**Background**

Small beekeepers with five to thirty hives harvest honey a few days a year, often in a shed without power. They need a hand-cranked honey extractor: a drum in which uncapped comb frames are spun until the honey runs out. One person loads it, turns it and washes it.

**Goals**

- Empty nine full shallow frames at once, both faces of each comb, without handling the frames in between.
- Take shallow frames of 435 x 160 mm (top bar 470 x 25 mm) and of 448 x 159 mm (top bar 483 x 27 mm). A full frame weighs about 2.2 kg.
- Spin the load at 250 rpm with no more than 100 handle turns a minute and a steady push of at most 40 N.
- When the handle is let go, it must not be whirled round by the load. One hand pressing with 100 N stops a full load from 250 rpm within 20 s.
- A see-through cover in two halves. Each half opens past upright and stays there, leaving both hands free.
- The outlet valve holds any opening and does not drip when shut.
- The rotating part comes out for washing with one spanner.

**Constraints**

- A 300 mm high bucket stands under the outlet.
- The outlet has an external G 1 1/2 thread (ISO 228), so that keepers' own valves fit, and a clear bore of at least 35 mm.
- It passes an 800 mm doorway upright, is at most 1.2 m high with the handle hanging, and weighs at most 20 kg empty.
- It stands free or is screwed to the floor.
- A 150 N push on the handle, as when starting a full load, does no damage.
- Everything that honey can reach is food-safe and bears washing with hot water.
- 1,500 a year, at a middle-of-the-market price.

**Design reasoning**

**Nine frames in one drum**

Nine full frames are 20 kg. The first choice is how they stand. If they face the wall, like the sides of a polygon, frames 160 mm wide and 27 mm thick fit eight times inside a 248 mm radius, and each must be turned round halfway. Set radially, on end with the top bars outward, nine fit and both faces empty together. Radial it is.

The inner edges of the frames lie at 75 mm radius, where nine places are 52 mm apart. The top bars then lean into notches at 235 mm. The notched rings end at 248 mm, and a drum of 525 mm outside diameter leaves 14 mm to the wall. At 250 rpm the middle of the comb, at 155 mm, sees 26.2² x 0.155 = 106 m/s², about 11 g. The notches are 29 mm wide, so both top bars enter.

The basket is welded from 304 rod and laser-cut sheet: three bent stirrups, two rings under the frames and two notched holders on a 15.9 mm spindle. It could hang from the top, but then its 230 N would sit in the middle of the crossbar. I stand it on a 10 mm ball in a cup on the drum's floor. The floor is a cone, high in the middle, so honey runs to the wall and the load goes down the slope of the sheet. The cup's 44 mm flange covers the flat crown, which would otherwise bend.

**From the hand to the basket**

A ratio of 3:1 gives 250 rpm at 83 handle turns a minute. The crank radius is 170 mm, so 150 N makes 25.5 Nm at the crank and at most 8.5 Nm at the basket.

The shafts cross at a right angle. With bevel gears the crank shaft ends at the drum's axis with its gear overhung, and both gears must be shimmed into mesh. With crossed helical gears the shaft passes 38 mm behind the axis, a bush holds it on each side of the wheel, and shifts along either shaft hardly matter. The price is point contact. The wheel has 21 teeth at 30 degrees and the pinion 7 at 60 degrees, module 2. A straight seven-tooth pinion would have a 9 mm root, less than its 10 mm shaft; the steep helix brings the pitch diameter to 28 mm. Both are case-hardened 16MnCr5. I estimate a flank pressure of 2.4 GPa at the 150 N peak. Such flanks bear only about 1.5 GPa endlessly, so this is not for a motor, and the life under hand-cranked starts has to be worked out; if it is too short, the gears must grow.

The gearbox stands on a crossbar over the drum, and a pedestal carries the shaft's outer end. A 150 N push on the grip levers about 80 N onto the gearbox (150 x 114 / 220). Over the 518 mm between the end studs a 38.1 x 9.5 mm flat bar gives about 0.4 mm; a 6.35 mm bar would give 1.4 mm and pull the crank shaft's bushes out of line. A folded channel would be lighter but collects honey, and the flat bar wipes clean.

The spindle's upper end slides in a slotted socket, which takes up 4 mm either way in the height of the welded drum. Two 10 mm nuts free the crossbar with the whole drive, and the basket lifts out.

**Letting go, and stopping**

A freewheel lets the crank hang still while the basket coasts. A bought roller clutch wants a hardened, ground shaft, and mine is stainless. Instead, a sliding dog with two ramped teeth enters a gap across the pinion's end. Its steep faces drive, and its ramps push it out against a light spring when the basket overruns. It clicks while coasting, which I accept.

For the brake, a palm knob pushes a nylon cone into a steel drum on the upright shaft. The cone stands at 17 degrees to the axis: blunter than the friction angle, so it lets go by itself. With 93 N left after the spring and friction of 0.25, the torque is 93 x 0.25 x 0.0133 / sin 17° = 1.06 Nm. The full basket has about 0.6 kg m², so it stops in 0.6 x 26 / 1.06, about 15 s. Walls in the housing keep the gears' grease out of the brake.

**Drum, stand, cover and outlet**

The shell is 0.61 mm 304 sheet, stiffened by three beads and a curled rim, and weighs about 5 kg. In 1 mm sheet it would gain over 3 kg and use up the whole mass limit.

Three pressed channel legs splay by 18 degrees. A wider stance stands better, but the doorway limits it: from the rear foot to the valve's screw is 727 mm. A steady 40 N at the top of the crank's circle tips with 40 x 1.2 = 48 Nm, and the full machine resists, in its weakest direction, with 37 x 9.81 x 0.19 = 69 Nm. Empty, that falls to about 32 Nm, and a 150 N start needs 180 Nm. So each foot has a hole for an 8 mm screw, and hard cranking is meant for a screwed-down machine. One leg then carries up to 450 N.

The two lids are half discs of 3 mm clear polycarbonate. Their edges are bent into hooks, open below, which lift off the hinge pins.

The outlet collar has a 40 mm bore. Its thread starts at the mouth: behind a smooth nose of 14.5 mm, an ordinary socket would catch few turns or none. In the valve's socket lies an O-ring, which the mouth squeezes from 2.5 to 2 mm. A full turn moves the valve 2.3 mm, so it must stand level just there. The ring allows about 0.25 mm either way, or 40 degrees of turn. So all valve threads start at the same angle, and the collar is welded in with a master valve standing level on it. A back nut locks the valve. A plate swings across a second O-ring, whose friction holds it; a wing screw clamps it shut.

**Making and assembling 1,500 a year**

Steel sheet pieces are laser-cut and, where they need a shape, rolled or pressed; the floor is spun. This needs little tooling. Shafts and cup are turned from bar, the collar from thick-walled tube. The wheel is hobbed, and the pinion is chased like a seven-start worm. Gear housing, cover, pedestal, arm, grip, knob, shoe, hinge blocks and valve plate are moulded in glass-filled nylon, with draft and walls mostly near 3 mm. The seats for the sintered bushes are bored 0.1 mm tight, because nylon swells. The valve body and back nut are acetal, with threads cut on the lathe, the body's always from the same angle to its ears. Ball, bearing, bushes, pins, O-rings and fasteners are bought.

The hoop that carries the legs is sprung over the finished shell, drawn tight and welded. Then come doubler and collar, floor, cup, crossbar posts and stays. Legs follow, then ball and bush, the valve and the basket. The gearbox, pedestal and crank are built up on the crossbar, which is lowered onto the spindle and nutted down. The lids hook on last.

**Against the brief**

- Nine frames, both faces, both frame sizes: met.
- 250 rpm within 100 turns: met, at 83.
- Steady push of 40 N: estimated at 15 to 20 N, to be tested.
- 150 N push: not shown yet. With the feet screwed down, the strength of legs, feet and pinned nylon crank arm has to be worked out, as well as the flanks' life; gear flanks to be tested.
- Handle free when let go: the dog uncouples it, but its drag must be too small to lift the hanging handle round; this is to be calculated and tested.
- Stop within 20 s: about 15 s calculated, to be tested.
- Cover: see-through. The front half opens to 99 degrees and leans on the brake knob, only about 5 degrees past its balance; whether it stays there when knocked is to be tested, and if not, it needs a stay. The rear half **misses**: the gearbox stops it at 51 degrees, so to leave that side open it is lifted off. Forcing it there can bend it for good. This is the price of the shaft behind the axis. Its hinge must move behind the gearbox, with a clear strip in front of it that comes off with the crossbar; this narrows the rear opening, and frames then lift straight out only at the front.
- Valve: holding and dripping to be tested.
- Basket out with one spanner: met.
- Bucket of 300 mm: met, with 342 mm under the drum's edge and 330 mm under the washers at the legs.
- Outlet: thread and bore met, G 1 1/2 from the collar's mouth on and 40 mm. The fit of keepers' own valves is to be tested.
- Doorway: met, 727 mm in the narrow direction. Height: met, 1,090 mm.
- Mass: about 17 kg without the board, by adding up the pieces, to be weighed.
- Screwed down: met. Free-standing: **missed** for hard starts, since a 150 N push tips even the full machine (180 against 69 Nm), and for a steady 40 N once the honey has run off (48 Nm against about 40 with the emptied combs still in). The feet must be screwed to a board on which the person cranking stands too; its size has to be worked out to pass the doorway, and its weight may break the 20 kg limit, which leaves only about 3 kg.
- Food safety and washing: stainless steel and food-grade rubber and grease are specified, and food-grade plastic for the valve plate and the cup's bush. Food grades for the valve body, lids and hinge blocks must still be specified; washing to be tested.
- Price: not costed; pieces, moulds and assembly at 1,500 a year must be priced before release.

Other weak spots remain. The drum holds only about 11 litres below the top of the foot bearing, so the valve must stay open while extracting. That bearing is an open cup and needs cleaning. No interlock stops the basket when a lid is lifted. Each lid needs a catch that frees it only once the basket stands still; how it feels the turning has to be worked out.

The board, the lid catches and the new rear hinge aren't in the model that follows yet. Next:

1. Size the board and work out the lid catch; without them it isn't released.
2. Redraw the rear hinge, with the lid and hinge blocks that meet it; it isn't released without this either.

design.py (build123d, millimetres) builds the pieces and their assembly, and ends with product, the parts list, where each made piece names the folder of its shop programs. Its other words: bodies: what moves as one, the first standing still; joins: how the copies of a body hold; joints: a tree, each at 0 in the pose drawn; after: joints that move first; holds_by: the pair that keeps a setting, or hand, or load; stops: copies that meet at the end of a range; couples: gears, screws, belts and cables; followers: pushed along until they touch; springs: their two ends; order: each copy with the way it comes from, and how far; show: about six seconds of the product at work; comes_out: pulls right out; carries: the load of its use; yearly: how many are made in a year; spec: the ratings, loads, sizes and flows of such a product; turn: leaves its place by turning. Part 1 of 2:

FILE: design.py
"""Hand-cranked radial honey extractor for nine shallow frames."""
from math import acos, atan, atan2, cos, degrees, hypot, pi, radians, sin, sqrt, tan

from build123d import *


INCH = 25.4
LIGHT, MEDIUM, HEAVY = 0.61, 1.52, 1.9  # stainless sheet of 24, 16 and 14 gauge
DRAFT = 0.6  # degrees, of the moulds
WALL = 3  # of the mouldings
M6_HOLE = 6.6
WASHER_T, THIN_NUT_H = 1.6, 3
PIN_D, CRANK_PIN_D, PIN_SLOT = 4, 5, 4.5  # spring pins that carry the drive

# Drum
DRUM_R, DRUM_Z, RIM_Z = 262.5, 342, 966
BORE_R = DRUM_R - LIGHT
BEAD_ZS, BEAD_W, BEAD_H, BEAD_R = (447, 840, 926), 20, 5, 8
RIM_CURL_D, RIM_CURL_ANGLE, FOOT_CURL_D, FOOT_CURL_ANGLE = 9, 280, 2.6, 210
FLOOR_Z, FLOOR_SLOPE, FLOOR_CORNER, CROWN_R = 375, 10, 3, 22  # the floor is a cone, high in the middle
CROWN_Z = FLOOR_Z + (BORE_R - CROWN_R) * tan(radians(FLOOR_SLOPE))
CUP_D, CUP_BELOW, CUP_ABOVE = 24, 3, 24  # the spokes close above it keep its bush in
CUP_FLANGE_D, CUP_FLANGE_T, CUP_FLANGE_RISE = 2 * CROWN_R, 1.5, 3  # covers the flat crown, so that the cone carries the basket without bending
CUP_BORE, CUP_BORE_L, CUP_DRILL, CUP_DEPTH, BALL_D, DRILL_POINT = 18, 13, 17.5, 16, 10, 118
BALL_Z = CROWN_Z + CUP_ABOVE - CUP_DEPTH - CUP_DRILL / 2 / tan(radians(DRILL_POINT / 2)) + BALL_D / 2 / sin(radians(DRILL_POINT / 2))
STUD_WIRE, STUD_TOP, STUD_L, STUD_THREAD = 5.4, 999, 50, 22
STUD_X = BORE_R - STUD_WIRE / 2 - 0.05

# Stand
LEG_ANGLES = (90, 210, 330)
HOOP_Z, HOOP_H = 938, 19
WELD_STUD_L, WELD_STUD_FLANGE = 16, 1
LEG_R = DRUM_R + MEDIUM + WELD_STUD_FLANGE + THIN_NUT_H
LEG_W, LEG_DEPTH, LEG_CORNER, LEG_TOP, LEG_CHAMFER = 35, 16, 3, 956.5, 11
KNEE_Z, KNEE_R, SPLAY = 276, 60, 18
FOOT_L, FOOT_W, FOOT_HEEL, FOOT_CORNER, ANCHOR_D, ANCHOR_X = 35, 40, 3, 4, 8.5, 17
FOOT_R = LEG_R + (KNEE_Z - HEAVY) * tan(radians(SPLAY))
STAY_W, STAY_Z = 26, DRUM_Z - STUD_WIRE / 2
STAY_L, STAY_STUD_R = LEG_R - WASHER_T, LEG_R + STUD_THREAD - STUD_L
LEG_BOLT_ZS = (STAY_Z, HOOP_Z + HOOP_H / 2)

# Basket for shallow frames: Dadant-Blatt, 435 x 160 with a top bar of 470 x 25, or Langstroth, 448 x 159 with one of 483 x 27
FRAMES, NOTCH_W, NOTCH_R = 9, 29, 235
HOLDER_IN, HOLDER_OUT, HOLDER_ZS = 218, 248, (476, 850)
STIRRUP_ANGLES, STIRRUP_D, STIRRUP_R, STIRRUP_BEND = (0, 120, 240), 5 / 16 * INCH, 236, 16
SPOKE_Z, BASKET_H = 452, 428
RING_D, RING_RS = INCH / 4, (100, 190)
RING_Z = SPOKE_Z + (STIRRUP_D + RING_D) / 2
SPINDLE_D, SPIGOT_D, SPIGOT_L, SPIGOT_PIN, BALL_SEAT, BALL_SEAT_ANGLE = 5 / 8 * INCH, 11.9, 25, 14, 2, 120
SPINDLE_Z = BALL_Z + BALL_D / 2 / sin(radians(BALL_SEAT_ANGLE / 2)) - BALL_SEAT

# Crossbar, lids and hinges
BAR_HALF, BAR_W, BAR_T, BAR_CORNER, BAR_Z, BAR_HOLE = 272, 1.5 * INCH, 3 / 8 * INCH, 1, 976, 22  # stiff against the crank's torque, and wipes clean
POST_W, POST_H = 32, 30  # the crossbar stands on two posts inside the rim
POST_X = sqrt(BORE_R**2 - POST_W**2 / 4) - MEDIUM
LID_R, LID_T, LID_EDGE, RELIEF_CORNER = 273, 3, 21.5, 3
KNUCKLE_R, KNUCKLE_BEND, KNUCKLE_LEG = 3.3, 3, 3  # each knuckle is a hook that is open below, so that the shut lid lifts off its pins
PIVOT_Y, PIVOT_Z, HINGE_PIN_D, HINGE_PIN_L = 29, RIM_Z + LID_T + KNUCKLE_BEND + KNUCKLE_LEG, 6, 65
HINGE_X, HINGE_L, HINGE_TAIL, HINGE_T, LUG_L, LUG_R, SKIRT_T, SKIRT_H = 226, 63, 11, 4.5, 16, 7, 2, 3
KNUCKLE_L, KNUCKLE_Y = HINGE_L - 2 * LUG_L - 2, PIVOT_Y + KNUCKLE_R + LID_T + KNUCKLE_BEND
RELIEF_Y = KNUCKLE_Y + RELIEF_CORNER + 0.5

# Crossed helical gears, both left-handed and case-hardened, in food-grade grease
MODULE, PRESSURE_ANGLE, BACKLASH, CENTRE_PLAY = 2, 20, 0.15, 0.15
WHEEL_TEETH, WHEEL_HELIX, WHEEL_W, WHEEL_HUB_D, WHEEL_HUB_L, WHEEL_FILLET = 21, 30, 10, 24, 9.8, 0.8
PINION_TEETH, PINION_HELIX, PINION_W, PINION_HUB_D, PINION_HUB_L = 7, 90 - WHEEL_HELIX, 11, 18, 5.5  # a seven-start worm: the steep helix makes it large and its flanks flat
WHEEL_D, PINION_D = MODULE * WHEEL_TEETH / cos(radians(WHEEL_HELIX)), MODULE * PINION_TEETH / cos(radians(PINION_HELIX))
AXLE_Y, AXLE_H = (WHEEL_D + PINION_D) / 2 + CENTRE_PLAY, 50
WHEEL_PIN_X = (WHEEL_W + WHEEL_HUB_L) / 2

# Gear housing; heights from the top of the crossbar
BOX_W, BOX_OPEN, BOX_END, BOX_ROUND, BOX_CORNER, BOX_BLEND, COVER_T = 40, -21.5, 21, 30.5, 2, 3, 3
BOX_H = AXLE_H + BOX_ROUND
SOLE_HALF, SOLE_H, SOLE_TOE, BOX_BOLT_X, PAD_D, PAD_H = 61, 11, 6.5, 38, 14, 10
CORE_SLOT = 1.8  # under the foot
NOSE_D, NOSE_END, NOSE_LIP_D, NOSE_LIP_L, NOSE_RIB, NOSE_RIB_X, NOSE_RIB_Y = 28.5, 36, 22, 2, 4, 29.5, 4
STEP_H, STEP_T, DIMPLE_D, DIMPLE_DEPTH, DIMPLE_Y, DIMPLE_H = 43, 1.2, 2.5, 1.5, -3, 20
ROOM_H, LIP_W, LIP_H, LIP_PLAY = SOLE_H + 1, 1.5, 2, 0.1  # the cover lies on a land all round the gears' room, and its lip enters it
TURRET_D, TURRET_H = 26, 93
BEARING_BORE, BEARING_D, BEARING_W, BEARING_LIP_D, BEARING_TIGHT = 12, 28, 8, 25, 0.08  # sealed ball bearing 6001-2RS
SHELF_H, SHELF_T, TOP_BUSH_D, TOP_BUSH_L = 58, 3.6, 12, 5  # the upright shaft's top bearing
SHIELD_T, PARTITION_T = 1.5, 2.4  # with the shelf, these walls shut the brake off from the greased gears
SCREW_BOSS_D, SCREW_EAR_D, SCREW_HOLE, SCREW_PILOT, SCREW_DEPTH = 5.8, 7, 3.2, 2.2, 12  # the cover's screws
INNER_SCREW = (3.3 - BOX_W / 2, BOX_H / 2)
EAR_SCREWS = [(AXLE_Y + (BOX_ROUND + 1.5) * cos(radians(a)), AXLE_H + (BOX_ROUND + 1.5) * sin(radians(a))) for a in (55, 0, -95)]
COVER_SCREWS = [INNER_SCREW, *EAR_SCREWS]
SHAFT_D, BUSH_D, BUSH_L, BUSH_FLANGE_D, BUSH_FLANGE_T = 14, 20, 14, 26, 3  # sintered bushes with food-grade oil
BUSH_TIGHT = 0.1  # the bushes stay tight when the nylon swells
BUSH_SEAT_D, BUSH_SEAT = BUSH_D - BUSH_TIGHT, BUSH_L - BUSH_FLANGE_T + 0.3
COVER_BUSH_X = -WHEEL_W / 2 - 0.2 - BUSH_FLANGE_T

# Upright shaft and freewheel
SOCKET_D, SOCKET_L, SOCKET_BORE, SOCKET_DEPTH, SOCKET_SLOT = 18.5, 35, 12, SPIGOT_L + 1, SPIGOT_PIN + 3
COLLAR_D, DOG_BORE, JOURNAL_D, SQUARE, TIP_CHAMFER, PLAY = 16, 12, 10, 7, 1, 0.05
CLIP_GROOVE_D, CLIP_D, CLIP_T, THRUST_GROOVE_D, THRUST_CLIP_D, THRUST_CLIP_T = 9, 18.5, 1.1, 8, 16, 1  # E-clips DIN 6799
SPINDLE_FLOAT = 5  # the spigot slides in its socket, and takes up 4 either way in the height of the welded drum
SPINDLE_SHOULDER = BAR_Z - SOCKET_L - SPINDLE_FLOAT - SPINDLE_Z
PINION_H = AXLE_H - PINION_W / 2 - PINION_HUB_L
THRUST_H = AXLE_H + PINION_W / 2 + 2 * PLAY  # a clip leads the pinion's thrust through the shaft to the ball bearing
DOG_D, DOG_L, DOG_TRAVEL, DOG_PIN_H, DOG_H = 18, 12, 2.5, 30, PINION_H - 0.4
DOG_SLOT = DOG_PIN_H + PIN_D / 2 + DOG_TRAVEL - DOG_H + DOG_L
TOOTH_H, TOOTH_RAMP, GAP_W, GAP_DEPTH = 2.4, 30, 6, 2.5
TOOTH_W = GAP_W + (PINION_H - DOG_H) / tan(radians(TOOTH_RAMP))  # the teeth seat on their ramps, without play
DOG_SPRING = dict(wire=1.2, outer=15.4, active_coils=5, free_length=20.5, fitted_length=DOG_H - DOG_L - BEARING_W - CLIP_T)

# Dry cone brake
CONE_H, CONE_L, CONE_HUB, CONE_D, CONE_ANGLE = 63, 9, 3, 28, 17  # just too blunt to stick
CONE_OUTSIDE, CONE_FOOT_D, CONE_FOOT_L = 31, 22.6, 6.5  # the drum's foot is bevelled to clear the shield
BRAKE_STROKE, BRAKE_WEAR, ROOF_H = 1.5, 1.5, BOX_H - WALL
SHOE_L, SHOE_W, SHOE_T, SHOE_CORNER, SHOE_HUB_D = 34.6, 32.6, 2.5, 1.5, 11  # the walls of its room keep the flange from turning
SHOE_H = ROOF_H - BRAKE_STROKE - BRAKE_WEAR - CONE_H - CONE_HUB
KNOB_H, KNOB_STEM_D, KNOB_STEM_L, KNOB_D, KNOB_RIM, KNOB_DOME, KNOB_SEAT = TURRET_H + BRAKE_STROKE + BRAKE_WEAR, 20.5, 12, 32, 3.5, 2, 14
ROD_D, ROD_L, ROD_CHAMFER = INCH / 2, KNOB_H + KNOB_SEAT - ROOF_H, 0.7
ROD_THREAD, ROD_THREAD_L, ROD_RELIEF_D, ROD_RELIEF_L = 6, 8, 4.6, 2
GUIDE_D, SPRING_SEAT_IN, SPRING_SEAT_OUT = ROD_D + 0.15, 16.6, 21  # the rod is guided from the roof to the turret's top
BRAKE_SPRING = dict(wire=1.5, outer=20.2, active_coils=3.5, free_length=17.5, fitted_length=KNOB_H - BOX_H)

# Pedestal, crank and grip
PEDESTAL_BOLT_X, PEDESTAL_L, PEDESTAL_T, EYE_D, EYE_L, EYE_LIP_L = 217, 68, 7, 29, 28, 3
NECK_L, NECK_W, NECK_T = 24, 20, 3.6
EYE_BUSH_X = EYE_L / 2 - WALL - BUSH_L  # the bush is pressed in against a shoulder
PEDESTAL_X, PEDESTAL_H, PEDESTAL_HOLES = (PEDESTAL_BOLT_X + STUD_X) / 2, AXLE_H - HINGE_T, STUD_X - PEDESTAL_BOLT_X
SHAFT_START, CRANK_X, CRANK_R = -19.5, 294, 170
HUB_D, HUB_L, HUB_PIN_X, ARM_W, ARM_T, ARM_RIB = 33, 28, 13, 29, 11, 4.5
CORE_RIB, CROSSES, CROSS_PITCH, CROSS_ANGLE = 2.4, 7, 20, 45
ARM_END_D, ARM_END_L, M8_HOLE, M8_WASHER_D = 23, 17, 8.4, 16
GRIP_L, GRIP_SMALL_D, GRIP_LARGE_D, GRIP_CAP_D, GRIP_CAP_L, GRIP_EDGE, GRIP_RECESS, FLUTES, FLUTE_D = 90, 21, 27, 29, 15, 2, 17, 8, 3
SLEEVE_D, SLEEVE_WALL, SLEEVE_L, SLEEVE_SEAT, SLEEVE_TIGHT = INCH / 2, 2.1, 67, 3, 0.07  # pressed right through the arm: the bolt clamps steel only
GRIP_PLAY = 0.3
GRIP_BORE, GRIP_SEAT = SLEEVE_D + GRIP_PLAY, SLEEVE_SEAT + SLEEVE_L - ARM_END_L - 2 * GRIP_PLAY

# Honey gate
GATE_Z, GATE_FACE, GATE_BORE, GATE_D, GATE_L, GATE_WALL = 398, 323, 40, 54.5, 45, 4
PIPE_D, PIPE_PITCH, PIPE_END = 47.8, INCH / 11, 49.5  # G 1 1/2 (ISO 228), from the collar's mouth, so that ordinary sockets fit
GATE_RELIEF_D, GATE_RELIEF_L, GATE_RELIEF_START, GATE_THREAD_END = 48.2, 4.15, 5.6, 35
OUTLET_D, OUTLET_IN, OUTLET_GAP = 44.4, 259, 2  # in the gap the collar's mouth squeezes an O-ring by a fifth
SEAL_BORE, SEAL_RING_BORE = OUTLET_D + 0.2, 40  # the ring springs into a recess in the gate's socket
BACK_NUT_D, BACK_NUT_L, NUT_SLOTS, NUT_SLOT_W, NUT_SLOT_DEPTH = 54.5, 10, 4, 5, 1.5  # locks the gate
DOUBLER_W, DOUBLER_Z, DOUBLER_H, DOUBLER_CORNER = 100, 381, 55, 8  # stiffens the wall round the outlet from inside
OUTLET_OUT = GATE_FACE - GATE_WALL - OUTLET_GAP
ORING_BORE, ORING_CORD, GROOVE_D, GROOVE_W, GROOVE_DEPTH = 42, 2.5, 42.8, 3.3, 2  # the ring is stretched into its groove
EAR_X, EAR_R, EAR_T, EAR_WALL, DRIP_Y, DRIP_R = 33.5, 8.5, 10, 2, 24.5, 6
PIVOT_HOLE, CLAMP_HOLE, INSERT_D, INSERT_L, INSERT_BOSS_D = 5.2, 4.3, 5, 6, 9.5
PLATE_R, PLATE_T, PLATE_RING_R, LEVER_L, LEVER_W, HOOK_L, CLAMP_SLOT = 26.5, 4.5, 19.5, 112, 16, 14, 4.8
PLATE_LEAD = 0.7  # the edge rides up over the O-ring
GATE_OPEN, CLAMP_GAP = 37, 0.35  # the pivot's lock nut is set so that the plate drags on the O-ring

UP = (Align.CENTER, Align.CENTER, Align.MIN)
DOWN = (Align.CENTER, Align.CENTER, Align.MAX)
CORNER = (Align.MIN, Align.MIN)
ALONG_X = Plane.YZ.location  # turns a piece's z to +x and its y to +z
ALONG_Y, FLIP = Rot(-90, 0, 0), Rot(180, 0, 0)


def slope(angle):
    return tan(radians(angle))


def drafted(plan, length, both=False):
    """A prism on a sketch, which narrows along z by the moulds' draft."""
    with BuildPart() as prism:
        extrude(plan, length)
        draft(prism.faces().filter_by(Axis.Z, reverse=True), Plane.XY, DRAFT)
        if both:
            mirror(about=Plane.XY)
    return prism.part


def drilled(d, depth):
    """A blind hole down from z = 0, with the drill's point."""
    with BuildPart() as hole:
        Cylinder(d / 2, depth, align=DOWN)
        with Locations((0, 0, -depth)):
            Cone(0, d / 2, d / 2 / slope(DRILL_POINT / 2), align=DOWN)
    return hole.part


def taper_hole(d, depth, angle=DRAFT):
    """A moulded hole up from z = 0, which narrows to d."""
    with BuildPart() as hole:
        Cone(d / 2 + depth * slope(angle), d / 2, depth, align=UP)
    return hole.part


def make_shell():
    mid, curl, hem = DRUM_R - LIGHT / 2, (RIM_CURL_D - LIGHT) / 2, (FOOT_CURL_D - LIGHT) / 2
    beads = [point for z in BEAD_ZS for point in ((mid, z - BEAD_W / 2), (mid + BEAD_H, z), (mid, z + BEAD_W / 2))]
    low, high = (mid, DRUM_Z + FOOT_CURL_D / 2), (mid, RIM_Z - RIM_CURL_D / 2)
    with BuildPart() as shell:
        with BuildSketch(Plane.XZ):
            with BuildLine():
                FilletPolyline(low, *beads, high, radius=BEAD_R)
                JernArc(high, (0, 1), curl, -RIM_CURL_ANGLE)
                JernArc(low, (0, -1), hem, FOOT_CURL_ANGLE)
            trace(line_width=LIGHT)
        revolve(axis=Axis.Z)
        with BuildSketch(Plane.XZ):
            with Locations((0, GATE_Z)):
                Circle(OUTLET_D / 2 + 0.1)
        extrude(amount=2 * DRUM_R, mode=Mode.SUBTRACT)
    return shell.part


def floor_line():
    """The floor's underside, from the cup's hole to the skirt's edge."""
    r = BORE_R - LIGHT
    return FilletPolyline((CUP_D / 2 + 0.1, CROWN_Z - LIGHT), (CROWN_R, CROWN_Z - LIGHT), (r, FLOOR_Z - LIGHT), (r, DRUM_Z), radius=FLOOR_CORNER)


def make_floor():
    with BuildPart() as floor:
        with BuildSketch(Plane.XZ):
            with BuildLine():
                floor_line()
                offset(amount=LIGHT, side=Side.LEFT)
            make_face()
        revolve(axis=Axis.Z)
    return floor.part


def make_cup():
    with BuildPart() as cup:
        with Locations((0, 0, -CUP_BELOW)):
            Cylinder(CUP_D / 2, CUP_BELOW + CUP_ABOVE, align=UP)
        chamfer(cup.edges().filter_by(GeomType.CIRCLE), 0.5)
        Cylinder(CUP_FLANGE_D / 2, CUP_FLANGE_T, align=UP)
        with Locations((0, 0, CUP_FLANGE_T)):
            Cone(CUP_FLANGE_D / 2, CUP_D / 2, CUP_FLANGE_RISE, align=UP)
        with Locations((0, 0, CUP_ABOVE)):
            add(drilled(CUP_DRILL, CUP_DEPTH), mode=Mode.SUBTRACT)  # its point centres the ball
            Cylinder(CUP_BORE / 2, CUP_BORE_L, align=DOWN, mode=Mode.SUBTRACT)
    return cup.part


def make_outlet():
    """The mouth is at z = 0."""
    with BuildPart() as outlet:
        Cylinder(PIPE_D / 2, PIPE_END, align=DOWN)
        chamfer(outlet.edges().filter_by(GeomType.CIRCLE), (PIPE_D - OUTLET_D) / 2)
        with Locations((0, 0, -PIPE_END)):
            Cylinder(OUTLET_D / 2, OUTLET_OUT - OUTLET_IN - PIPE_END, align=DOWN)
        Hole(GATE_BORE / 2)
    return outlet.part


def make_doubler():
    with BuildPart() as doubler:
        with BuildSketch(Plane.XZ):
            with Locations((0, DOUBLER_Z + DOUBLER_H / 2)):
                RectangleRounded(DOUBLER_W, DOUBLER_H, DOUBLER_CORNER)
            with Locations((0, GATE_Z)):
                Circle(OUTLET_D / 2 + 0.1, mode=Mode.SUBTRACT)
        extrude(amount=DRUM_R)
        add(make_tube(2 * BORE_R, 2 * (BORE_R - MEDIUM), RIM_Z), mode=Mode.INTERSECT)
    return doubler.part


def make_stud():
    with BuildPart() as stud:
        Cylinder(STUD_WIRE / 2, STUD_L, align=UP)
        with Locations((0, 0, STUD_L)):
            Cylinder(3, STUD_THREAD, align=DOWN)  # rolled M6
    return stud.part


def make_post():
    """The crossbar is clamped on its upper edge, at y = 0; the slot takes a stud."""
    with BuildPart() as post:
        with BuildSketch() as plan:
            Rectangle(POST_W, POST_H, align=(Align.CENTER, Align.MAX))
            fillet(plan.vertices().group_by(Axis.Y)[0], 4)
            RectangleRounded(STUD_WIRE, 2 * (BAR_Z - BAR_T - STUD_TOP + STUD_L) + 1, 1, mode=Mode.SUBTRACT)
        extrude(amount=MEDIUM)
    return post.part


def make_tube(outside, bore, length):
    with BuildPart() as tube:
        Cylinder(outside / 2, length, align=UP)
        Hole(bore / 2)
    return tube.part


def make_hoop():
    return make_tube(2 * (DRUM_R + MEDIUM), 2 * DRUM_R, HOOP_H)


def leg_path():
    """The back of the web, run on past both ends."""
    return FilletPolyline((0, LEG_TOP + 20), (0, KNEE_Z), ((KNEE_Z + 30) * slope(SPLAY), -30), radius=KNEE_R)


def make_leg():
    """A channel, open toward +x."""
    with BuildPart() as leg:
        with BuildLine(Plane.XZ):
            leg_path()
        with BuildSketch(Plane.XY.offset(LEG_TOP + 20)) as section:
            Rectangle(LEG_DEPTH, LEG_W, align=(Align.MIN, Align.CENTER))
            fillet(section.vertices().group_by(Axis.X)[0], LEG_CORNER + MEDIUM)
            with Locations((MEDIUM, 0)):
                RectangleRounded(2 * LEG_DEPTH, LEG_W - 2 * MEDIUM, LEG_CORNER, align=(Align.MIN, Align.CENTER), mode=Mode.SUBTRACT)
        sweep()
        split(bisect_by=Plane.XY.offset(HEAVY))
        split(bisect_by=Plane.XY.offset(LEG_TOP), keep=Keep.BOTTOM)
        split(bisect_by=Plane((LEG_DEPTH - LEG_CHAMFER, 0, LEG_TOP), z_dir=(1, 0, 1)), keep=Keep.BOTTOM)
        with Locations(Plane.YZ), Locations(*[(0, z) for z in LEG_BOLT_ZS]):
            Hole(M6_HOLE / 2, LEG_DEPTH)
    return leg.part


def make_foot():
    with BuildPart() as foot:
        with BuildSketch():
            with Locations((FOOT_L / 2 - FOOT_HEEL, 0)):
                RectangleRounded(FOOT_L, FOOT_W, FOOT_CORNER)
            with Locations((ANCHOR_X, 0)):
                Circle(ANCHOR_D / 2, mode=Mode.SUBTRACT)
        extrude(amount=HEAVY)
    return foot.part

def make_stay():
    """Three meet under the drum's middle; the slot takes a stud, and a washer on the outer edge seats the leg."""
    half = STAY_W / 2
    with BuildPart() as stay:
        with BuildSketch():
            Polygon((0, 0), (half / slope(60), -half), (STAY_L, -half), (STAY_L, half), (half / slope(60), half), align=None)
            with Locations((STAY_L, 0)):
                RectangleRounded(2 * (STAY_L - STAY_STUD_R) + 1, STUD_WIRE, 1, mode=Mode.SUBTRACT)
        extrude(amount=HEAVY)
    return stay.part

def make_spindle():
    with BuildPart() as spindle:
        Cylinder(SPINDLE_D / 2, SPINDLE_SHOULDER, align=UP)
        Cylinder(SPIGOT_D / 2, SPINDLE_SHOULDER + SPIGOT_L, align=UP)
        ends = spindle.edges().filter_by(GeomType.CIRCLE).group_by(Axis.Z)
        chamfer(ends[0] + ends[-1], 1)
        Cone(BALL_SEAT * slope(BALL_SEAT_ANGLE / 2), 0, BALL_SEAT, align=UP, mode=Mode.SUBTRACT)
        with Locations(Plane.YZ), Locations((0, SPINDLE_SHOULDER + SPIGOT_PIN)):
            Hole(PIN_D / 2, SPINDLE_D)
    return spindle.part


def make_stirrup():
    """Lower spoke, upright and upper spoke in one rod."""
    with BuildPart() as stirrup:
        with BuildLine(Plane.XZ):
            FilletPolyline((SPINDLE_D / 2, 0), (STIRRUP_R, 0), (STIRRUP_R, BASKET_H), (SPINDLE_D / 2, BASKET_H), radius=STIRRUP_BEND)
        with BuildSketch(Plane.YZ.offset(SPINDLE_D / 2)):
            Circle(STIRRUP_D / 2)
        sweep()
    return stirrup.part


def make_ring(radius, wire=RING_D):
    with BuildPart() as ring:
        Torus(radius, wire / 2)
    return ring.part


def make_frame_holder():
    with BuildPart() as holder:
        with BuildSketch() as plan:
            Circle(HOLDER_OUT)
            Circle(HOLDER_IN, mode=Mode.SUBTRACT)
            with PolarLocations(NOTCH_R, FRAMES, start_angle=180 / FRAMES):
                RectangleRounded(40, NOTCH_W, 2, align=(Align.MAX, Align.CENTER), mode=Mode.SUBTRACT)
            with PolarLocations(STIRRUP_R - 20, len(STIRRUP_ANGLES)):
                SlotCenterToCenter(40, STIRRUP_D + 0.2, mode=Mode.SUBTRACT)
            fillet([v for v in plan.vertices() if hypot(v.X, v.Y) < HOLDER_IN + 0.1], 2)
        extrude(amount=HEAVY)
    return holder.part


BOLT_XS = (-BOX_BOLT_X, BOX_BOLT_X, PEDESTAL_BOLT_X)


def make_crossbar():
    """Its top is at z = 0."""
    with BuildPart() as bar:
        with BuildSketch(Plane.YZ):
            RectangleRounded(BAR_W, BAR_T, BAR_CORNER, align=(Align.CENTER, Align.MAX))
        extrude(amount=BAR_HALF, both=True)
        Hole(BAR_HOLE / 2)
        with GridLocations(2 * STUD_X, 0, 2, 1):
            Hole(M6_HOLE / 2)
        with Locations(*[(x, 0) for x in BOLT_XS]):
            Hole(3)  # tapped M6
    return bar.part


def lid_plan(tongue):
    """The rear lid, with the tongues of its knuckles standing out so far beyond their first bend."""
    with BuildSketch() as plan:
        Circle(LID_R)
        split(bisect_by=Plane.ZX.offset(LID_EDGE))
        for side in (-1, 1):
            with Locations((side * (HINGE_X - HINGE_L / 2 - 2.5 + 50), 0)):
                Rectangle(100, 2 * RELIEF_Y, mode=Mode.SUBTRACT)
            with Locations((side * HINGE_X, KNUCKLE_Y - tongue)):
                Rectangle(KNUCKLE_L, RELIEF_Y + tongue, align=(Align.CENTER, Align.MIN))
        fillet([v for v in plan.vertices() if abs(v.Y - RELIEF_Y) < 0.01], RELIEF_CORNER)
    return plan.sketch


def make_lid():
    with BuildPart() as lid:
        extrude(lid_plan(0), LID_T)
        for side in (-1, 1):
            with BuildSketch(Plane.YZ.offset(side * HINGE_X)):
                with BuildLine():
                    root = JernArc((KNUCKLE_Y, LID_T / 2), (-1, 0), KNUCKLE_BEND + LID_T / 2, -90)
                    leg = PolarLine(root @ 1, KNUCKLE_LEG, 90)
                    crown = JernArc(leg @ 1, (0, 1), KNUCKLE_R + LID_T / 2, 180)
                    PolarLine(crown @ 1, KNUCKLE_LEG, -90)
                trace(line_width=LID_T)
            extrude(amount=KNUCKLE_L / 2, both=True, dir=(1, 0, 0))
    return lid.part


def make_hinge_block():
    """A saddle over the crossbar, with two lugs for each lid; the pivots are at z = 0."""
    seat = BAR_Z - PIVOT_Z
    with BuildSketch() as strips:
        with GridLocations(HINGE_L - LUG_L, 0, 2, 1):
            Rectangle(LUG_L, 4 * PIVOT_Y)
    with BuildPart() as block:
        with BuildSketch(Plane.YZ):
            with GridLocations(2 * PIVOT_Y, 0, 2, 1):
                Circle(LUG_R)
            Rectangle(2 * PIVOT_Y, seat + HINGE_T, align=(Align.CENTER, Align.MIN))
            Trapezoid(2 * (PIVOT_Y - LUG_R), seat, 90 - 2 * DRAFT, align=(Align.CENTER, Align.MIN), mode=Mode.SUBTRACT)
        extrude(amount=HINGE_L, both=True)
        extrude(strips.sketch, 2 * LUG_R, both=True, taper=DRAFT, mode=Mode.INTERSECT)
        with BuildSketch(Plane.XY.offset(seat)):
            with Locations((HINGE_TAIL / 2, 0)):
                RectangleRounded(HINGE_L + HINGE_TAIL - 1, BOX_W, 1)
        extrude(amount=HINGE_T, taper=DRAFT)
        with Locations((0, 0, seat)):  # skirts that locate it on the crossbar
            Box(KNUCKLE_L - 2, BAR_W + 2 * SKIRT_T, HINGE_T - 1, align=UP)
            with GridLocations(0, BAR_W + SKIRT_T + 0.1, 1, 2):
                Box(KNUCKLE_L - 2, SKIRT_T - 0.1, SKIRT_H, align=DOWN)
        with Locations((STUD_X - HINGE_X, 0), (PEDESTAL_BOLT_X - HINGE_X, 0)):
            Hole(M6_HOLE / 2)
        with Locations(Plane.YZ), GridLocations(2 * PIVOT_Y, 0, 2, 1):
            Hole(HINGE_PIN_D / 2, HINGE_L)
    return block.part


def box_outline(wall=0):
    """The housing seen along the crank shaft, or its inside."""
    with BuildSketch() as outline:
        with Locations((wall - BOX_W / 2, ROOM_H if wall else 0)):
            Rectangle(BOX_W - 2 * wall, BOX_H - wall - (ROOM_H if wall else 0), align=CORNER)
        with Locations((0, AXLE_H)):
            Rectangle(AXLE_Y, BOX_ROUND - wall, align=CORNER)
        with Locations((AXLE_Y, AXLE_H)):
            Circle(BOX_ROUND - wall)
        fillet(outline.vertices().sort_by_distance((BOX_W / 2, AXLE_H / 2))[0], BOX_BLEND + wall)
        if not wall:
            fillet(outline.vertices().group_by(Axis.X)[0].sort_by(Axis.Y)[-1], BOX_CORNER)
    return outline.sketch


def gear_room():
    """Seen along the crank shaft: it lies under the shelf and behind the shield."""
    with BuildSketch() as room:
        add(box_outline(WALL))
        with Locations((-BOX_W / 2, SHELF_H)):
            Rectangle(BOX_W - WALL + PARTITION_T, BOX_H, align=CORNER, mode=Mode.SUBTRACT)
        with Locations((AXLE_Y, AXLE_H)):
            Circle(BOX_ROUND - WALL)
        with Locations(INNER_SCREW):
            Circle(SCREW_BOSS_D / 2, mode=Mode.SUBTRACT)
    return room.sketch


def housing_rooms():
    """The gears' room and the brake's, both open toward the cover."""
    ceiling = ROOF_H + (SHOE_L / 2 - BOX_OPEN) * slope(DRAFT)  # comes down to stop the shoe
    with BuildSketch() as brake_room:
        with Locations((0, ceiling)):
            Rectangle(BOX_W - 2 * WALL, ceiling - SHELF_H - SHELF_T, align=(Align.CENTER, Align.MAX))
        with Locations((AXLE_Y, AXLE_H)):
            Circle(BOX_ROUND - WALL + SHIELD_T, mode=Mode.SUBTRACT)
    with BuildPart() as hollow:
        with Locations(Plane.YZ.offset(BOX_OPEN)):
            add([drafted(room, BOX_END - WALL - BOX_OPEN) for room in (gear_room(), brake_room.sketch)])
    return hollow.part


def sole_pockets():
    """Coring under the housing's foot."""
    with BuildPart() as pockets:
        with BuildSketch():
            RectangleRounded(2 * (SOLE_HALF - WALL), BOX_W - 2 * WALL - 1, 2)
            Rectangle(2 * SOLE_HALF, WALL, mode=Mode.SUBTRACT)
            Circle(BEARING_D / 2 + WALL, mode=Mode.SUBTRACT)
            with GridLocations(2 * BOX_BOLT_X, 0, 2, 1):
                Circle(PAD_D / 2, mode=Mode.SUBTRACT)
        extrude(amount=ROOM_H - WALL, taper=DRAFT)
        with BuildSketch():  # between the bearing's seat and the side walls
            with GridLocations(0, (BEARING_D + BOX_W) / 2 - 0.2, 1, 2):
                SlotOverall(BEARING_D, CORE_SLOT)
        extrude(amount=BEARING_W - 1, taper=DRAFT)
        with BuildSketch(Plane.XZ):
            with Locations((0, -WALL)):
                add(sole_side())
            Rectangle(2 * (BOX_END - WALL), 2 * ROOM_H)
        extrude(amount=BOX_W, both=True, mode=Mode.INTERSECT)
    return pockets.part


def sole_side():
    with BuildSketch() as side:
        Polygon((-SOLE_HALF, 0), (SOLE_HALF, 0), (SOLE_HALF, SOLE_TOE), (BOX_END, SOLE_H), (BOX_OPEN, SOLE_H), (-SOLE_HALF, SOLE_TOE), align=None)
    return side.sketch


def make_housing():
    face = Plane.YZ.offset(BOX_OPEN)
    with BuildSketch() as width:
        Rectangle(BOX_W, 4 * SOLE_H)
    with BuildPart() as sole:
        with Locations(face):
            add(drafted(width.sketch, SOLE_HALF - BOX_OPEN, both=True))
        with BuildSketch(Plane.XZ):
            add(sole_side())
        extrude(amount=BOX_W, both=True, mode=Mode.INTERSECT)
        with GridLocations(2 * BOX_BOLT_X, 0, 2, 1):
            Cylinder(PAD_D / 2, PAD_H, align=UP)
    with BuildPart() as housing:
        with Locations(face):
            add(drafted(box_outline(), BOX_END - BOX_OPEN))
        add(sole.part)
        with BuildSketch(face):
            with Locations(*EAR_SCREWS):
                Circle(SCREW_EAR_D / 2)
        extrude(amount=SCREW_DEPTH + 2, taper=DRAFT)
        with BuildSketch(Plane.YZ.offset(BOX_END)):
            with Locations((AXLE_Y, AXLE_H)):
                Circle(NOSE_D / 2)
        extrude(amount=NOSE_END - BOX_END, taper=DRAFT)
        with Locations(Plane.YZ.offset(NOSE_END)), Locations((AXLE_Y, AXLE_H)):
            Cylinder(NOSE_LIP_D / 2, NOSE_LIP_L, align=UP)
        with BuildSketch(Plane.YZ.offset(BOX_END)):  # rib from the nose down to the foot
            SlotCenterPoint(((AXLE_Y + NOSE_RIB_Y) / 2, (AXLE_H + SOLE_TOE) / 2), (AXLE_Y, AXLE_H), NOSE_RIB)
        extrude(amount=NOSE_RIB_X - BOX_END, taper=DRAFT)
        with BuildSketch(Plane.YZ.offset(BOX_END)):  # the lower half stands a little proud
            with Locations((0, SOLE_TOE)):
                Rectangle(BOX_W - 1.5, STEP_H - SOLE_TOE, align=(Align.CENTER, Align.MIN))
        extrude(amount=STEP_T)
        with BuildSketch(Plane.XY.offset(BOX_H - 1)):
            Circle(TURRET_D / 2)
        extrude(amount=TURRET_H - BOX_H + 1, taper=DRAFT)
        add([housing_rooms(), sole_pockets()], mode=Mode.SUBTRACT)
        add(housing_bores(), mode=Mode.SUBTRACT)
        with Locations(Plane.YZ.offset(BOX_END + STEP_T)), Locations((DIMPLE_Y, DIMPLE_H)):
            Hole(DIMPLE_D / 2, DIMPLE_DEPTH)
    return housing.part


def housing_bores():
    """The holes that open downward, upward, toward the cover and toward the crank."""
    with BuildPart() as below:
        Cylinder((BEARING_D - BEARING_TIGHT) / 2, BEARING_W, align=UP)
        Cylinder(BEARING_LIP_D / 2, ROOM_H + 1, align=UP)
        Cylinder(TOP_BUSH_D / 2, CONE_H, align=UP)
        with GridLocations(2 * BOX_BOLT_X, 0, 2, 1):
            add(taper_hole(M6_HOLE, PAD_H))
    with BuildPart() as above:
        with BuildSketch(Plane.XY.offset(TURRET_H)):
            Circle(SPRING_SEAT_OUT / 2)
            Circle(SPRING_SEAT_IN / 2, mode=Mode.SUBTRACT)
        extrude(amount=BOX_H - TURRET_H, taper=DRAFT)
        with Locations(Pos(0, 0, TURRET_H) * FLIP):
            add(taper_hole(GUIDE_D, TURRET_H - ROOF_H + 1))
    with BuildPart() as behind:
        with Locations(Plane.YZ.offset(BOX_OPEN)), Locations(*COVER_SCREWS):
            add(taper_hole(SCREW_PILOT, SCREW_DEPTH))
        with Locations(Plane.YZ.offset(BOX_END - WALL)), Locations((AXLE_Y, AXLE_H)):
            Cylinder(BUSH_SEAT_D / 2, BUSH_SEAT, align=UP)
            add(taper_hole(BUSH_D - 1, NOSE_END - BOX_END))
            add(taper_hole(SHAFT_D + 1, NOSE_END + NOSE_LIP_L - BOX_END + WALL))
    return [below.part, above.part, behind.part]


def make_cover():
    """Lies on the housing at z = 0, with its bearing boss toward +z."""
    boss = COVER_BUSH_X - BOX_OPEN
    with BuildPart() as cover:
        with BuildSketch():
            add(box_outline())
            split(bisect_by=Plane.ZX.offset(SOLE_H + 0.2))
            with Locations(*EAR_SCREWS):
                Circle(SCREW_EAR_D / 2 + 0.5)
        extrude(amount=-COVER_T)
        with BuildSketch():
            offset(gear_room(), -LIP_PLAY)
            add(offset(gear_room(), -LIP_PLAY - LIP_W, mode=Mode.PRIVATE), mode=Mode.SUBTRACT)
        extrude(amount=LIP_H)
        with BuildSketch():
            with Locations((AXLE_Y, AXLE_H)):
                Circle(BUSH_FLANGE_D / 2)
        extrude(amount=boss, taper=DRAFT)
        with Locations(Pos(AXLE_Y, AXLE_H, boss) * FLIP):
            Cylinder(BUSH_SEAT_D / 2, BUSH_SEAT, align=UP, mode=Mode.SUBTRACT)
            add(taper_hole(BUSH_D - 1, boss), mode=Mode.SUBTRACT)
        with Locations(*COVER_SCREWS):
            Hole(SCREW_HOLE / 2, COVER_T)
    return cover.part


def tooth_angle(teeth, helix, radius):
    """Half the angle that an involute tooth takes up at this radius."""
    r, pressure = MODULE * teeth / cos(radians(helix)) / 2, atan(slope(PRESSURE_ANGLE) / cos(radians(helix)))
    roll = acos(r * cos(pressure) / radius)
    return degrees(pi / 2 / teeth - BACKLASH / 4 / r + tan(pressure) - pressure - tan(roll) + roll)


def helical_teeth(teeth, helix, width, phase):
    """Left-handed teeth from z = -width / 2 to width / 2; in the middle plane one stands at the angle phase."""
    r = MODULE * teeth / cos(radians(helix)) / 2
    root, tip, twist = r - 1.25 * MODULE, r + MODULE, -degrees(width * slope(helix) / r)
    start = max(root, r * cos(atan(slope(PRESSURE_ANGLE) / cos(radians(helix)))) + 0.001)

    def flank(radius, side):
        return Vector(radius, 0).rotate(Axis.Z, side * tooth_angle(teeth, helix, radius))

    with BuildSketch() as tooth:
        with BuildLine():
            low, high = [Spline([flank(start + (tip - start) * k / 4, side) for k in range(5)]) for side in (-1, 1)]
            ThreePointArc(low @ 1, (tip, 0), high @ 1)
            Polyline(high @ 0, (0, 0), low @ 0)
        make_face()
    with BuildSketch() as section:
        Circle(root)
        with PolarLocations(0, teeth, start_angle=phase - twist / 2):
            add(tooth.sketch)
    return Pos(0, 0, -width / 2) * Solid.extrude_linear_with_rotation(section.face(), (0, 0, 0), (0, 0, width), twist)


def make_wheel():
    with BuildPart() as wheel:
        add(helical_teeth(WHEEL_TEETH, WHEEL_HELIX, WHEEL_W, 0))
        with Locations((0, 0, WHEEL_W / 2)):
            Cylinder(WHEEL_HUB_D / 2, WHEEL_HUB_L, align=UP)
        fillet(wheel.edges().filter_by(GeomType.CIRCLE).filter_by(lambda e: e.is_closed).sort_by(Axis.Z)[0], WHEEL_FILLET)
        Hole(SHAFT_D / 2)
        with Locations(Plane.YZ), Locations((0, WHEEL_PIN_X)):
            Hole(CRANK_PIN_D / 2, WHEEL_HUB_D)
    return wheel.part


def make_pinion():
    """The gap across its lower end takes the dog's two teeth."""
    with BuildPart() as pinion:
        add(helical_teeth(PINION_TEETH, PINION_HELIX, PINION_W, 90))
        with Locations((0, 0, -PINION_W / 2)):
            Cylinder(PINION_HUB_D / 2, PINION_HUB_L, align=DOWN)
        Hole(JOURNAL_D / 2)
        with Locations((0, 0, PINION_H - AXLE_H)):
            Box(2 * DOG_D, GAP_W, 2 * GAP_DEPTH, mode=Mode.SUBTRACT)
    return pinion.part


def make_dog():
    """Each tooth is driven by its steep face and rides out of the pinion on its ramp."""
    run = TOOTH_H / slope(TOOTH_RAMP)
    with BuildPart() as dog:
        for side in (1, -1):
            with BuildSketch(Plane.YZ.rotated((0, 0, 90 - 90 * side))):
                with Locations((-GAP_W / 2, 0)):
                    Polygon((0, 0), (TOOTH_W, 0), (TOOTH_W - run, TOOTH_H), (0, TOOTH_H), align=None)
            extrude(amount=DOG_D)
        Cylinder(DOG_D / 2, 2 * DOG_L, mode=Mode.INTERSECT)
        Cylinder(DOG_D / 2, DOG_L, align=DOWN)
        Hole(DOG_BORE / 2)
        with Locations((0, 0, -DOG_L)):
            Box(PIN_SLOT, 2 * DOG_D, DOG_SLOT, align=UP, mode=Mode.SUBTRACT)
    return dog.part


def make_upright_shaft():
    with BuildPart() as shaft:
        with Locations((0, 0, -1)):
            Cylinder(SOCKET_D / 2, SOCKET_L - 1, align=DOWN)
        Cylinder(COLLAR_D / 2, 1, align=DOWN)
        Cylinder(BEARING_BORE / 2, BEARING_W, align=UP)
        with Locations((0, 0, BEARING_W + CLIP_T + PLAY)):
            Cylinder(CLIP_GROOVE_D / 2, CLIP_T + PLAY, align=DOWN)
            Cylinder(DOG_BORE / 2 - PLAY, PINION_H - BEARING_W - CLIP_T - PLAY, align=UP)
        with Locations((0, 0, PINION_H)):
            Cylinder((JOURNAL_D - PLAY) / 2, CONE_H + CONE_HUB - PINION_H, align=UP)
        chamfer(shaft.edges().sort_by(Axis.Z)[-1], TIP_CHAMFER)
        with BuildSketch(Plane.XY.offset(CONE_H)):
            Circle(JOURNAL_D)
            Rectangle(SQUARE - 2 * PLAY, SQUARE - 2 * PLAY, mode=Mode.SUBTRACT)
        extrude(amount=CONE_HUB, mode=Mode.SUBTRACT)
        with Locations((0, 0, THRUST_H)):
            add(make_tube(2 * JOURNAL_D, THRUST_GROOVE_D, THRUST_CLIP_T + 2 * PLAY), mode=Mode.SUBTRACT)
        with Locations(Plane.XZ), Locations((0, DOG_PIN_H)):
            Hole(PIN_D / 2, DOG_D)
        with Locations((0, 0, -SOCKET_L)):
            add(FLIP * drilled(SOCKET_BORE, SOCKET_DEPTH), mode=Mode.SUBTRACT)
            Box(2 * SOCKET_D, PIN_SLOT, SOCKET_SLOT, align=UP, mode=Mode.SUBTRACT)
    return shaft.part


def make_brake_drum():
    with BuildPart() as drum:
        Cone(CONE_FOOT_D / 2, CONE_OUTSIDE / 2, CONE_FOOT_L, align=UP)
        with Locations((0, 0, CONE_L)):
            Cylinder(CONE_OUTSIDE / 2, CONE_L - CONE_FOOT_L, align=DOWN)
            Cone(CONE_D / 2 - (CONE_L - CONE_HUB) * slope(CONE_ANGLE), CONE_D / 2, CONE_L - CONE_HUB, align=DOWN, mode=Mode.SUBTRACT)
        Box(SQUARE, SQUARE, 2 * CONE_L, mode=Mode.SUBTRACT)
    return drum.part


def make_brake_shoe():
    """A hollow cone under a flange, whose top is at z = 0."""
    skirt = SHOE_H - SHOE_T
    tip = CONE_D / 2 - (CONE_L - CONE_HUB - BRAKE_WEAR) * slope(CONE_ANGLE)
    with BuildPart() as shoe:
        with BuildSketch():
            RectangleRounded(SHOE_L, SHOE_W, SHOE_CORNER)
        extrude(amount=-SHOE_T)
        with Locations((0, 0, -SHOE_H)):
            Cone(tip, tip + skirt * slope(CONE_ANGLE), skirt, align=UP)
        with BuildSketch(Plane.XY.offset(-SHOE_H)):
            Circle(tip - 2)
            Circle(SHOE_HUB_D / 2, mode=Mode.SUBTRACT)
        extrude(amount=skirt, taper=DRAFT, mode=Mode.SUBTRACT)
        Hole(ROD_THREAD / 2)
    return shoe.part

def make_brake_rod():
    """Its shoulder, at z = 0, presses on the shoe; the upper end is knurled for the knob."""
    with BuildPart() as rod:
        Cylinder(ROD_D / 2, ROD_L, align=UP)
        Cylinder(ROD_RELIEF_D / 2, ROD_RELIEF_L, align=DOWN)
        with Locations((0, 0, -ROD_RELIEF_L)):
            Cylinder(ROD_THREAD / 2, ROD_THREAD_L - ROD_RELIEF_L, align=DOWN)
        ends = rod.edges().sort_by(Axis.Z)
        chamfer([ends[0], ends[-1]], ROD_CHAMFER)
    return rod.part

def make_knob():
    """z = 0 is the face on which the spring bears."""
    top = KNOB_STEM_L + KNOB_RIM + KNOB_DOME
    with BuildPart() as knob:
        with BuildSketch(Plane.XZ) as half:
            with BuildLine():
                rim = (KNOB_D / 2, KNOB_STEM_L + KNOB_RIM)
                Polyline((0, top), (0, 0), (KNOB_STEM_D / 2, 0), (KNOB_STEM_D / 2 + 0.2, KNOB_STEM_L), (KNOB_D / 2 - 0.1, KNOB_STEM_L + 0.5), rim)
                TangentArc((0, top), rim, tangent=(1, 0))
            make_face()
            fillet(half.vertices().sort_by(Axis.X)[-2:], 1)
        revolve(axis=Axis.Z)
        with Locations((0, 0, ROOF_H - KNOB_H)):
            add(make_brake_rod(), mode=Mode.SUBTRACT)
    return knob.part


def make_spring(sizes):
    return make_tube(sizes["outer"], sizes["outer"] - 2 * sizes["wire"], sizes["fitted_length"])


def make_crank_shaft():
    with BuildPart() as shaft:
        with Locations((0, 0, SHAFT_START)):
            Cylinder((SHAFT_D - PLAY) / 2, CRANK_X + HUB_L - SHAFT_START, align=UP)
        chamfer(shaft.edges().filter_by(GeomType.CIRCLE), 0.8)
        with Locations(Plane.YZ), Locations((0, WHEEL_PIN_X), (0, CRANK_X + HUB_PIN_X)):
            Hole(CRANK_PIN_D / 2, SHAFT_D)
    return shaft.part


def pedestal_pockets():
    """Coring and bolt holes under the pedestal's foot."""
    with BuildPart() as pockets:
        with BuildSketch():
            RectangleRounded(PEDESTAL_L - 2 * WALL, BOX_W - 2 * WALL - 1, 2)
            Rectangle(WALL, BOX_W, mode=Mode.SUBTRACT)
            with GridLocations(PEDESTAL_HOLES, 0, 2, 1):
                Rectangle(CORE_RIB, BOX_W, mode=Mode.SUBTRACT)
                Circle(M6_HOLE / 2 + WALL, mode=Mode.SUBTRACT)
        extrude(amount=PEDESTAL_T - WALL, taper=DRAFT)
        with GridLocations(PEDESTAL_HOLES, 0, 2, 1):
            add(taper_hole(M6_HOLE, PEDESTAL_T))
    return pockets.part


def make_pedestal():
    eye, rise, foot = (AXLE_Y, PEDESTAL_H), PEDESTAL_H - PEDESTAL_T, PEDESTAL_T + 0.5
    with BuildPart() as pedestal:
        for width, length in ((NECK_W, NECK_T), (NECK_T, NECK_L)):  # the neck is a cross of two webs
            with BuildSketch(Plane.YZ):
                with Locations((0, PEDESTAL_T)):
                    Rectangle(2 * hypot(rise, AXLE_Y), width, rotation=degrees(atan2(rise, AXLE_Y)))
            extrude(amount=length / 2, both=True, taper=DRAFT)
        split(bisect_by=Plane.XY.offset(foot - 1))
        with BuildSketch(Plane.YZ):
            Rectangle(BOX_W, 2 * foot)
        extrude(amount=PEDESTAL_L / 2, both=True, taper=DRAFT)
        split(bisect_by=Plane.XY)
        with Locations((0, 0, PEDESTAL_T)), GridLocations(PEDESTAL_HOLES, 0, 2, 1):
            Cylinder(PAD_D / 2, 1, align=UP, mode=Mode.SUBTRACT)
        with Locations(Plane.YZ), Locations(eye):
            with Locations(Location(), FLIP):
                Cone(EYE_D / 2, EYE_D / 2 - EYE_L * slope(DRAFT), EYE_L / 2, align=UP)
            Cylinder(NOSE_LIP_D / 2, EYE_L / 2 + EYE_LIP_L, align=UP)
            Hole(SHAFT_D / 2 + 0.5, EYE_L)
        with Locations(Plane.YZ.offset(-EYE_L / 2)), Locations(eye):
            add(taper_hole(BUSH_D + 0.2, EYE_L / 2 + EYE_BUSH_X, 2 * DRAFT), mode=Mode.SUBTRACT)
        with Locations(Plane.YZ.offset(EYE_BUSH_X)), Locations(eye):
            Cylinder(BUSH_SEAT_D / 2, BUSH_L, align=UP, mode=Mode.SUBTRACT)
        add(pedestal_pockets(), mode=Mode.SUBTRACT)
    return pedestal.part


def arm_plan(wall=0):
    """The arm between its two bosses; it hangs along -y."""
    with BuildSketch() as plan:
        Polygon((wall - ARM_W / 2, 0), (wall - ARM_END_D / 2 + 0.5, -CRANK_R), (ARM_END_D / 2 - wall - 0.5, -CRANK_R), (ARM_W / 2 - wall, 0), align=None)
    return plan.sketch


def arm_moulding():
    """A ribbed channel, open toward the drum."""
    with BuildPart() as arm:
        extrude(arm_plan(), ARM_T, taper=2 * DRAFT)
        fillet(arm.edges().group_by(Axis.Z)[-1].sort_by(SortBy.LENGTH)[-2:], 2)
        with BuildSketch():
            with Locations((0, -CRANK_R / 2)):
                Rectangle(ARM_RIB + 0.4, CRANK_R)
        rib = extrude(amount=HUB_L, taper=DRAFT, mode=Mode.PRIVATE)
        add(split(rib, Plane((0, -CRANK_R, ARM_END_L - 4), z_dir=(0, ARM_END_L - HUB_L, CRANK_R)), Keep.BOTTOM, mode=Mode.PRIVATE))
        for y, d, length in ((0, HUB_D, HUB_L), (-CRANK_R, ARM_END_D, ARM_END_L)):
            with BuildSketch():
                with Locations((0, y)):
                    Circle(d / 2)
            extrude(amount=length, taper=DRAFT)
            fillet(arm.edges(Select.LAST).group_by(Axis.Z)[-1], 1.5)
        with BuildSketch():  # crossed ribs keep the channel from twisting
            add(arm_plan(WALL))
            Circle(HUB_D / 2, mode=Mode.SUBTRACT)
            with Locations((0, -CRANK_R)):
                Circle(ARM_END_D / 2, mode=Mode.SUBTRACT)
            with Locations((0, -CRANK_R / 2)), GridLocations(0, CROSS_PITCH, 1, CROSSES):
                for angle in (CROSS_ANGLE, -CROSS_ANGLE):
                    Rectangle(2 * ARM_W, CORE_RIB, rotation=angle, mode=Mode.SUBTRACT)
        extrude(amount=ARM_T - WALL, taper=DRAFT, mode=Mode.SUBTRACT)
        with BuildSketch():  # four pockets in the hub
            Circle(HUB_D / 2 - WALL)
            Circle(SHAFT_D / 2 + WALL, mode=Mode.SUBTRACT)
            with PolarLocations(0, 2, 45, 180):
                Rectangle(HUB_D, CORE_RIB, mode=Mode.SUBTRACT)
        extrude(amount=HUB_L - WALL, taper=DRAFT, mode=Mode.SUBTRACT)
        add(taper_hole(SHAFT_D - 1, HUB_L), mode=Mode.SUBTRACT)
        with Locations((0, -CRANK_R)):
            add(taper_hole(M8_WASHER_D + 1, SLEEVE_SEAT), mode=Mode.SUBTRACT)
            add(taper_hole(SLEEVE_D - 1, ARM_END_L), mode=Mode.SUBTRACT)
    return arm.part


def make_crank_arm():
    with BuildPart() as arm:
        add(arm_moulding())
        Hole(SHAFT_D / 2)
        with Locations((0, -CRANK_R)):
            Hole((SLEEVE_D - SLEEVE_TIGHT) / 2)
        with Locations(Plane.YZ), Locations((0, HUB_PIN_X)):
            Hole(CRANK_PIN_D / 2, HUB_D)
    return arm.part


def grip_moulding():
    neck, core = GRIP_L - GRIP_CAP_L, GRIP_BORE / 2 - 0.1
    with BuildPart() as grip:
        with BuildSketch(Plane.XZ) as half:
            Polygon((core - GRIP_SEAT * slope(DRAFT), 0), (GRIP_SMALL_D / 2, 0), (GRIP_LARGE_D / 2, neck), (GRIP_CAP_D / 2 - 0.2, neck), (GRIP_CAP_D / 2, GRIP_L),
                    (GRIP_RECESS / 2 + (GRIP_L - GRIP_SEAT) * slope(DRAFT), GRIP_L), (GRIP_RECESS / 2, GRIP_SEAT), (core, GRIP_SEAT), align=None)
            fillet(half.vertices().sort_by(Axis.X)[-1], GRIP_EDGE)
        revolve(axis=Axis.Z)
        with BuildPart(mode=Mode.PRIVATE) as flute:
            with BuildSketch():
                with Locations(((GRIP_SMALL_D + FLUTE_D / 2) / 2, 0)):
                    Circle(FLUTE_D / 2)
            run = Vector((GRIP_LARGE_D - GRIP_SMALL_D) / 2, 0, neck)
            extrude(amount=run.length, dir=run)
        with PolarLocations(0, FLUTES):
            add(flute.part, mode=Mode.SUBTRACT)
    return grip.part


def make_grip():
    with BuildPart() as grip:
        add(grip_moulding())
        Hole(GRIP_BORE / 2)
    return grip.part


def make_grip_sleeve():
    return make_tube(SLEEVE_D, SLEEVE_D - 2 * SLEEVE_WALL, SLEEVE_L)


def make_gate_body():
    """The seal face is at z = 0, the barrel runs back along -z."""
    with BuildPart() as body:
        with BuildSketch():
            SlotCenterToCenter(2 * EAR_X, 2 * EAR_R)
        extrude(amount=-EAR_T, taper=DRAFT)
        with BuildSketch(Plane.XY.offset(-EAR_T)):  # the ears are hollow from behind
            SlotCenterToCenter(2 * EAR_X, 2 * (EAR_R - EAR_WALL))
            with Locations((EAR_X, 0)):
                Circle(INSERT_BOSS_D / 2, mode=Mode.SUBTRACT)
        extrude(amount=EAR_T - GATE_WALL, mode=Mode.SUBTRACT)
        with BuildSketch():
            Circle(GATE_D / 2)
        extrude(amount=-GATE_L, taper=DRAFT)
        with Locations((0, -DRIP_Y)):  # drip lip
            Cylinder(DRIP_R, WALL, align=DOWN)
        Hole(GATE_BORE / 2)
        with Locations((0, 0, -GATE_WALL)):
            Cylinder(SEAL_BORE / 2, GATE_L, align=DOWN, mode=Mode.SUBTRACT)
        with Locations((0, 0, -GATE_RELIEF_START)):
            Cylinder(GATE_RELIEF_D / 2, GATE_RELIEF_L, align=DOWN, mode=Mode.SUBTRACT)
            Cylinder(PIPE_D / 2, GATE_L, align=DOWN, mode=Mode.SUBTRACT)
        add(Pos(0, 0, -GATE_L) * taper_hole(GATE_RELIEF_D, GATE_L - GATE_THREAD_END), mode=Mode.SUBTRACT)
        with BuildSketch():
            Circle(GROOVE_D / 2 + GROOVE_W)
            Circle(GROOVE_D / 2, mode=Mode.SUBTRACT)
        extrude(amount=-GROOVE_DEPTH, mode=Mode.SUBTRACT)
        with Locations((-EAR_X, 0)):
            Hole(PIVOT_HOLE / 2)
        with Locations(Pos(EAR_X, 0, -EAR_T) * FLIP):
            CounterBoreHole(CLAMP_HOLE / 2, INSERT_D / 2, INSERT_L + 1)
    return body.part
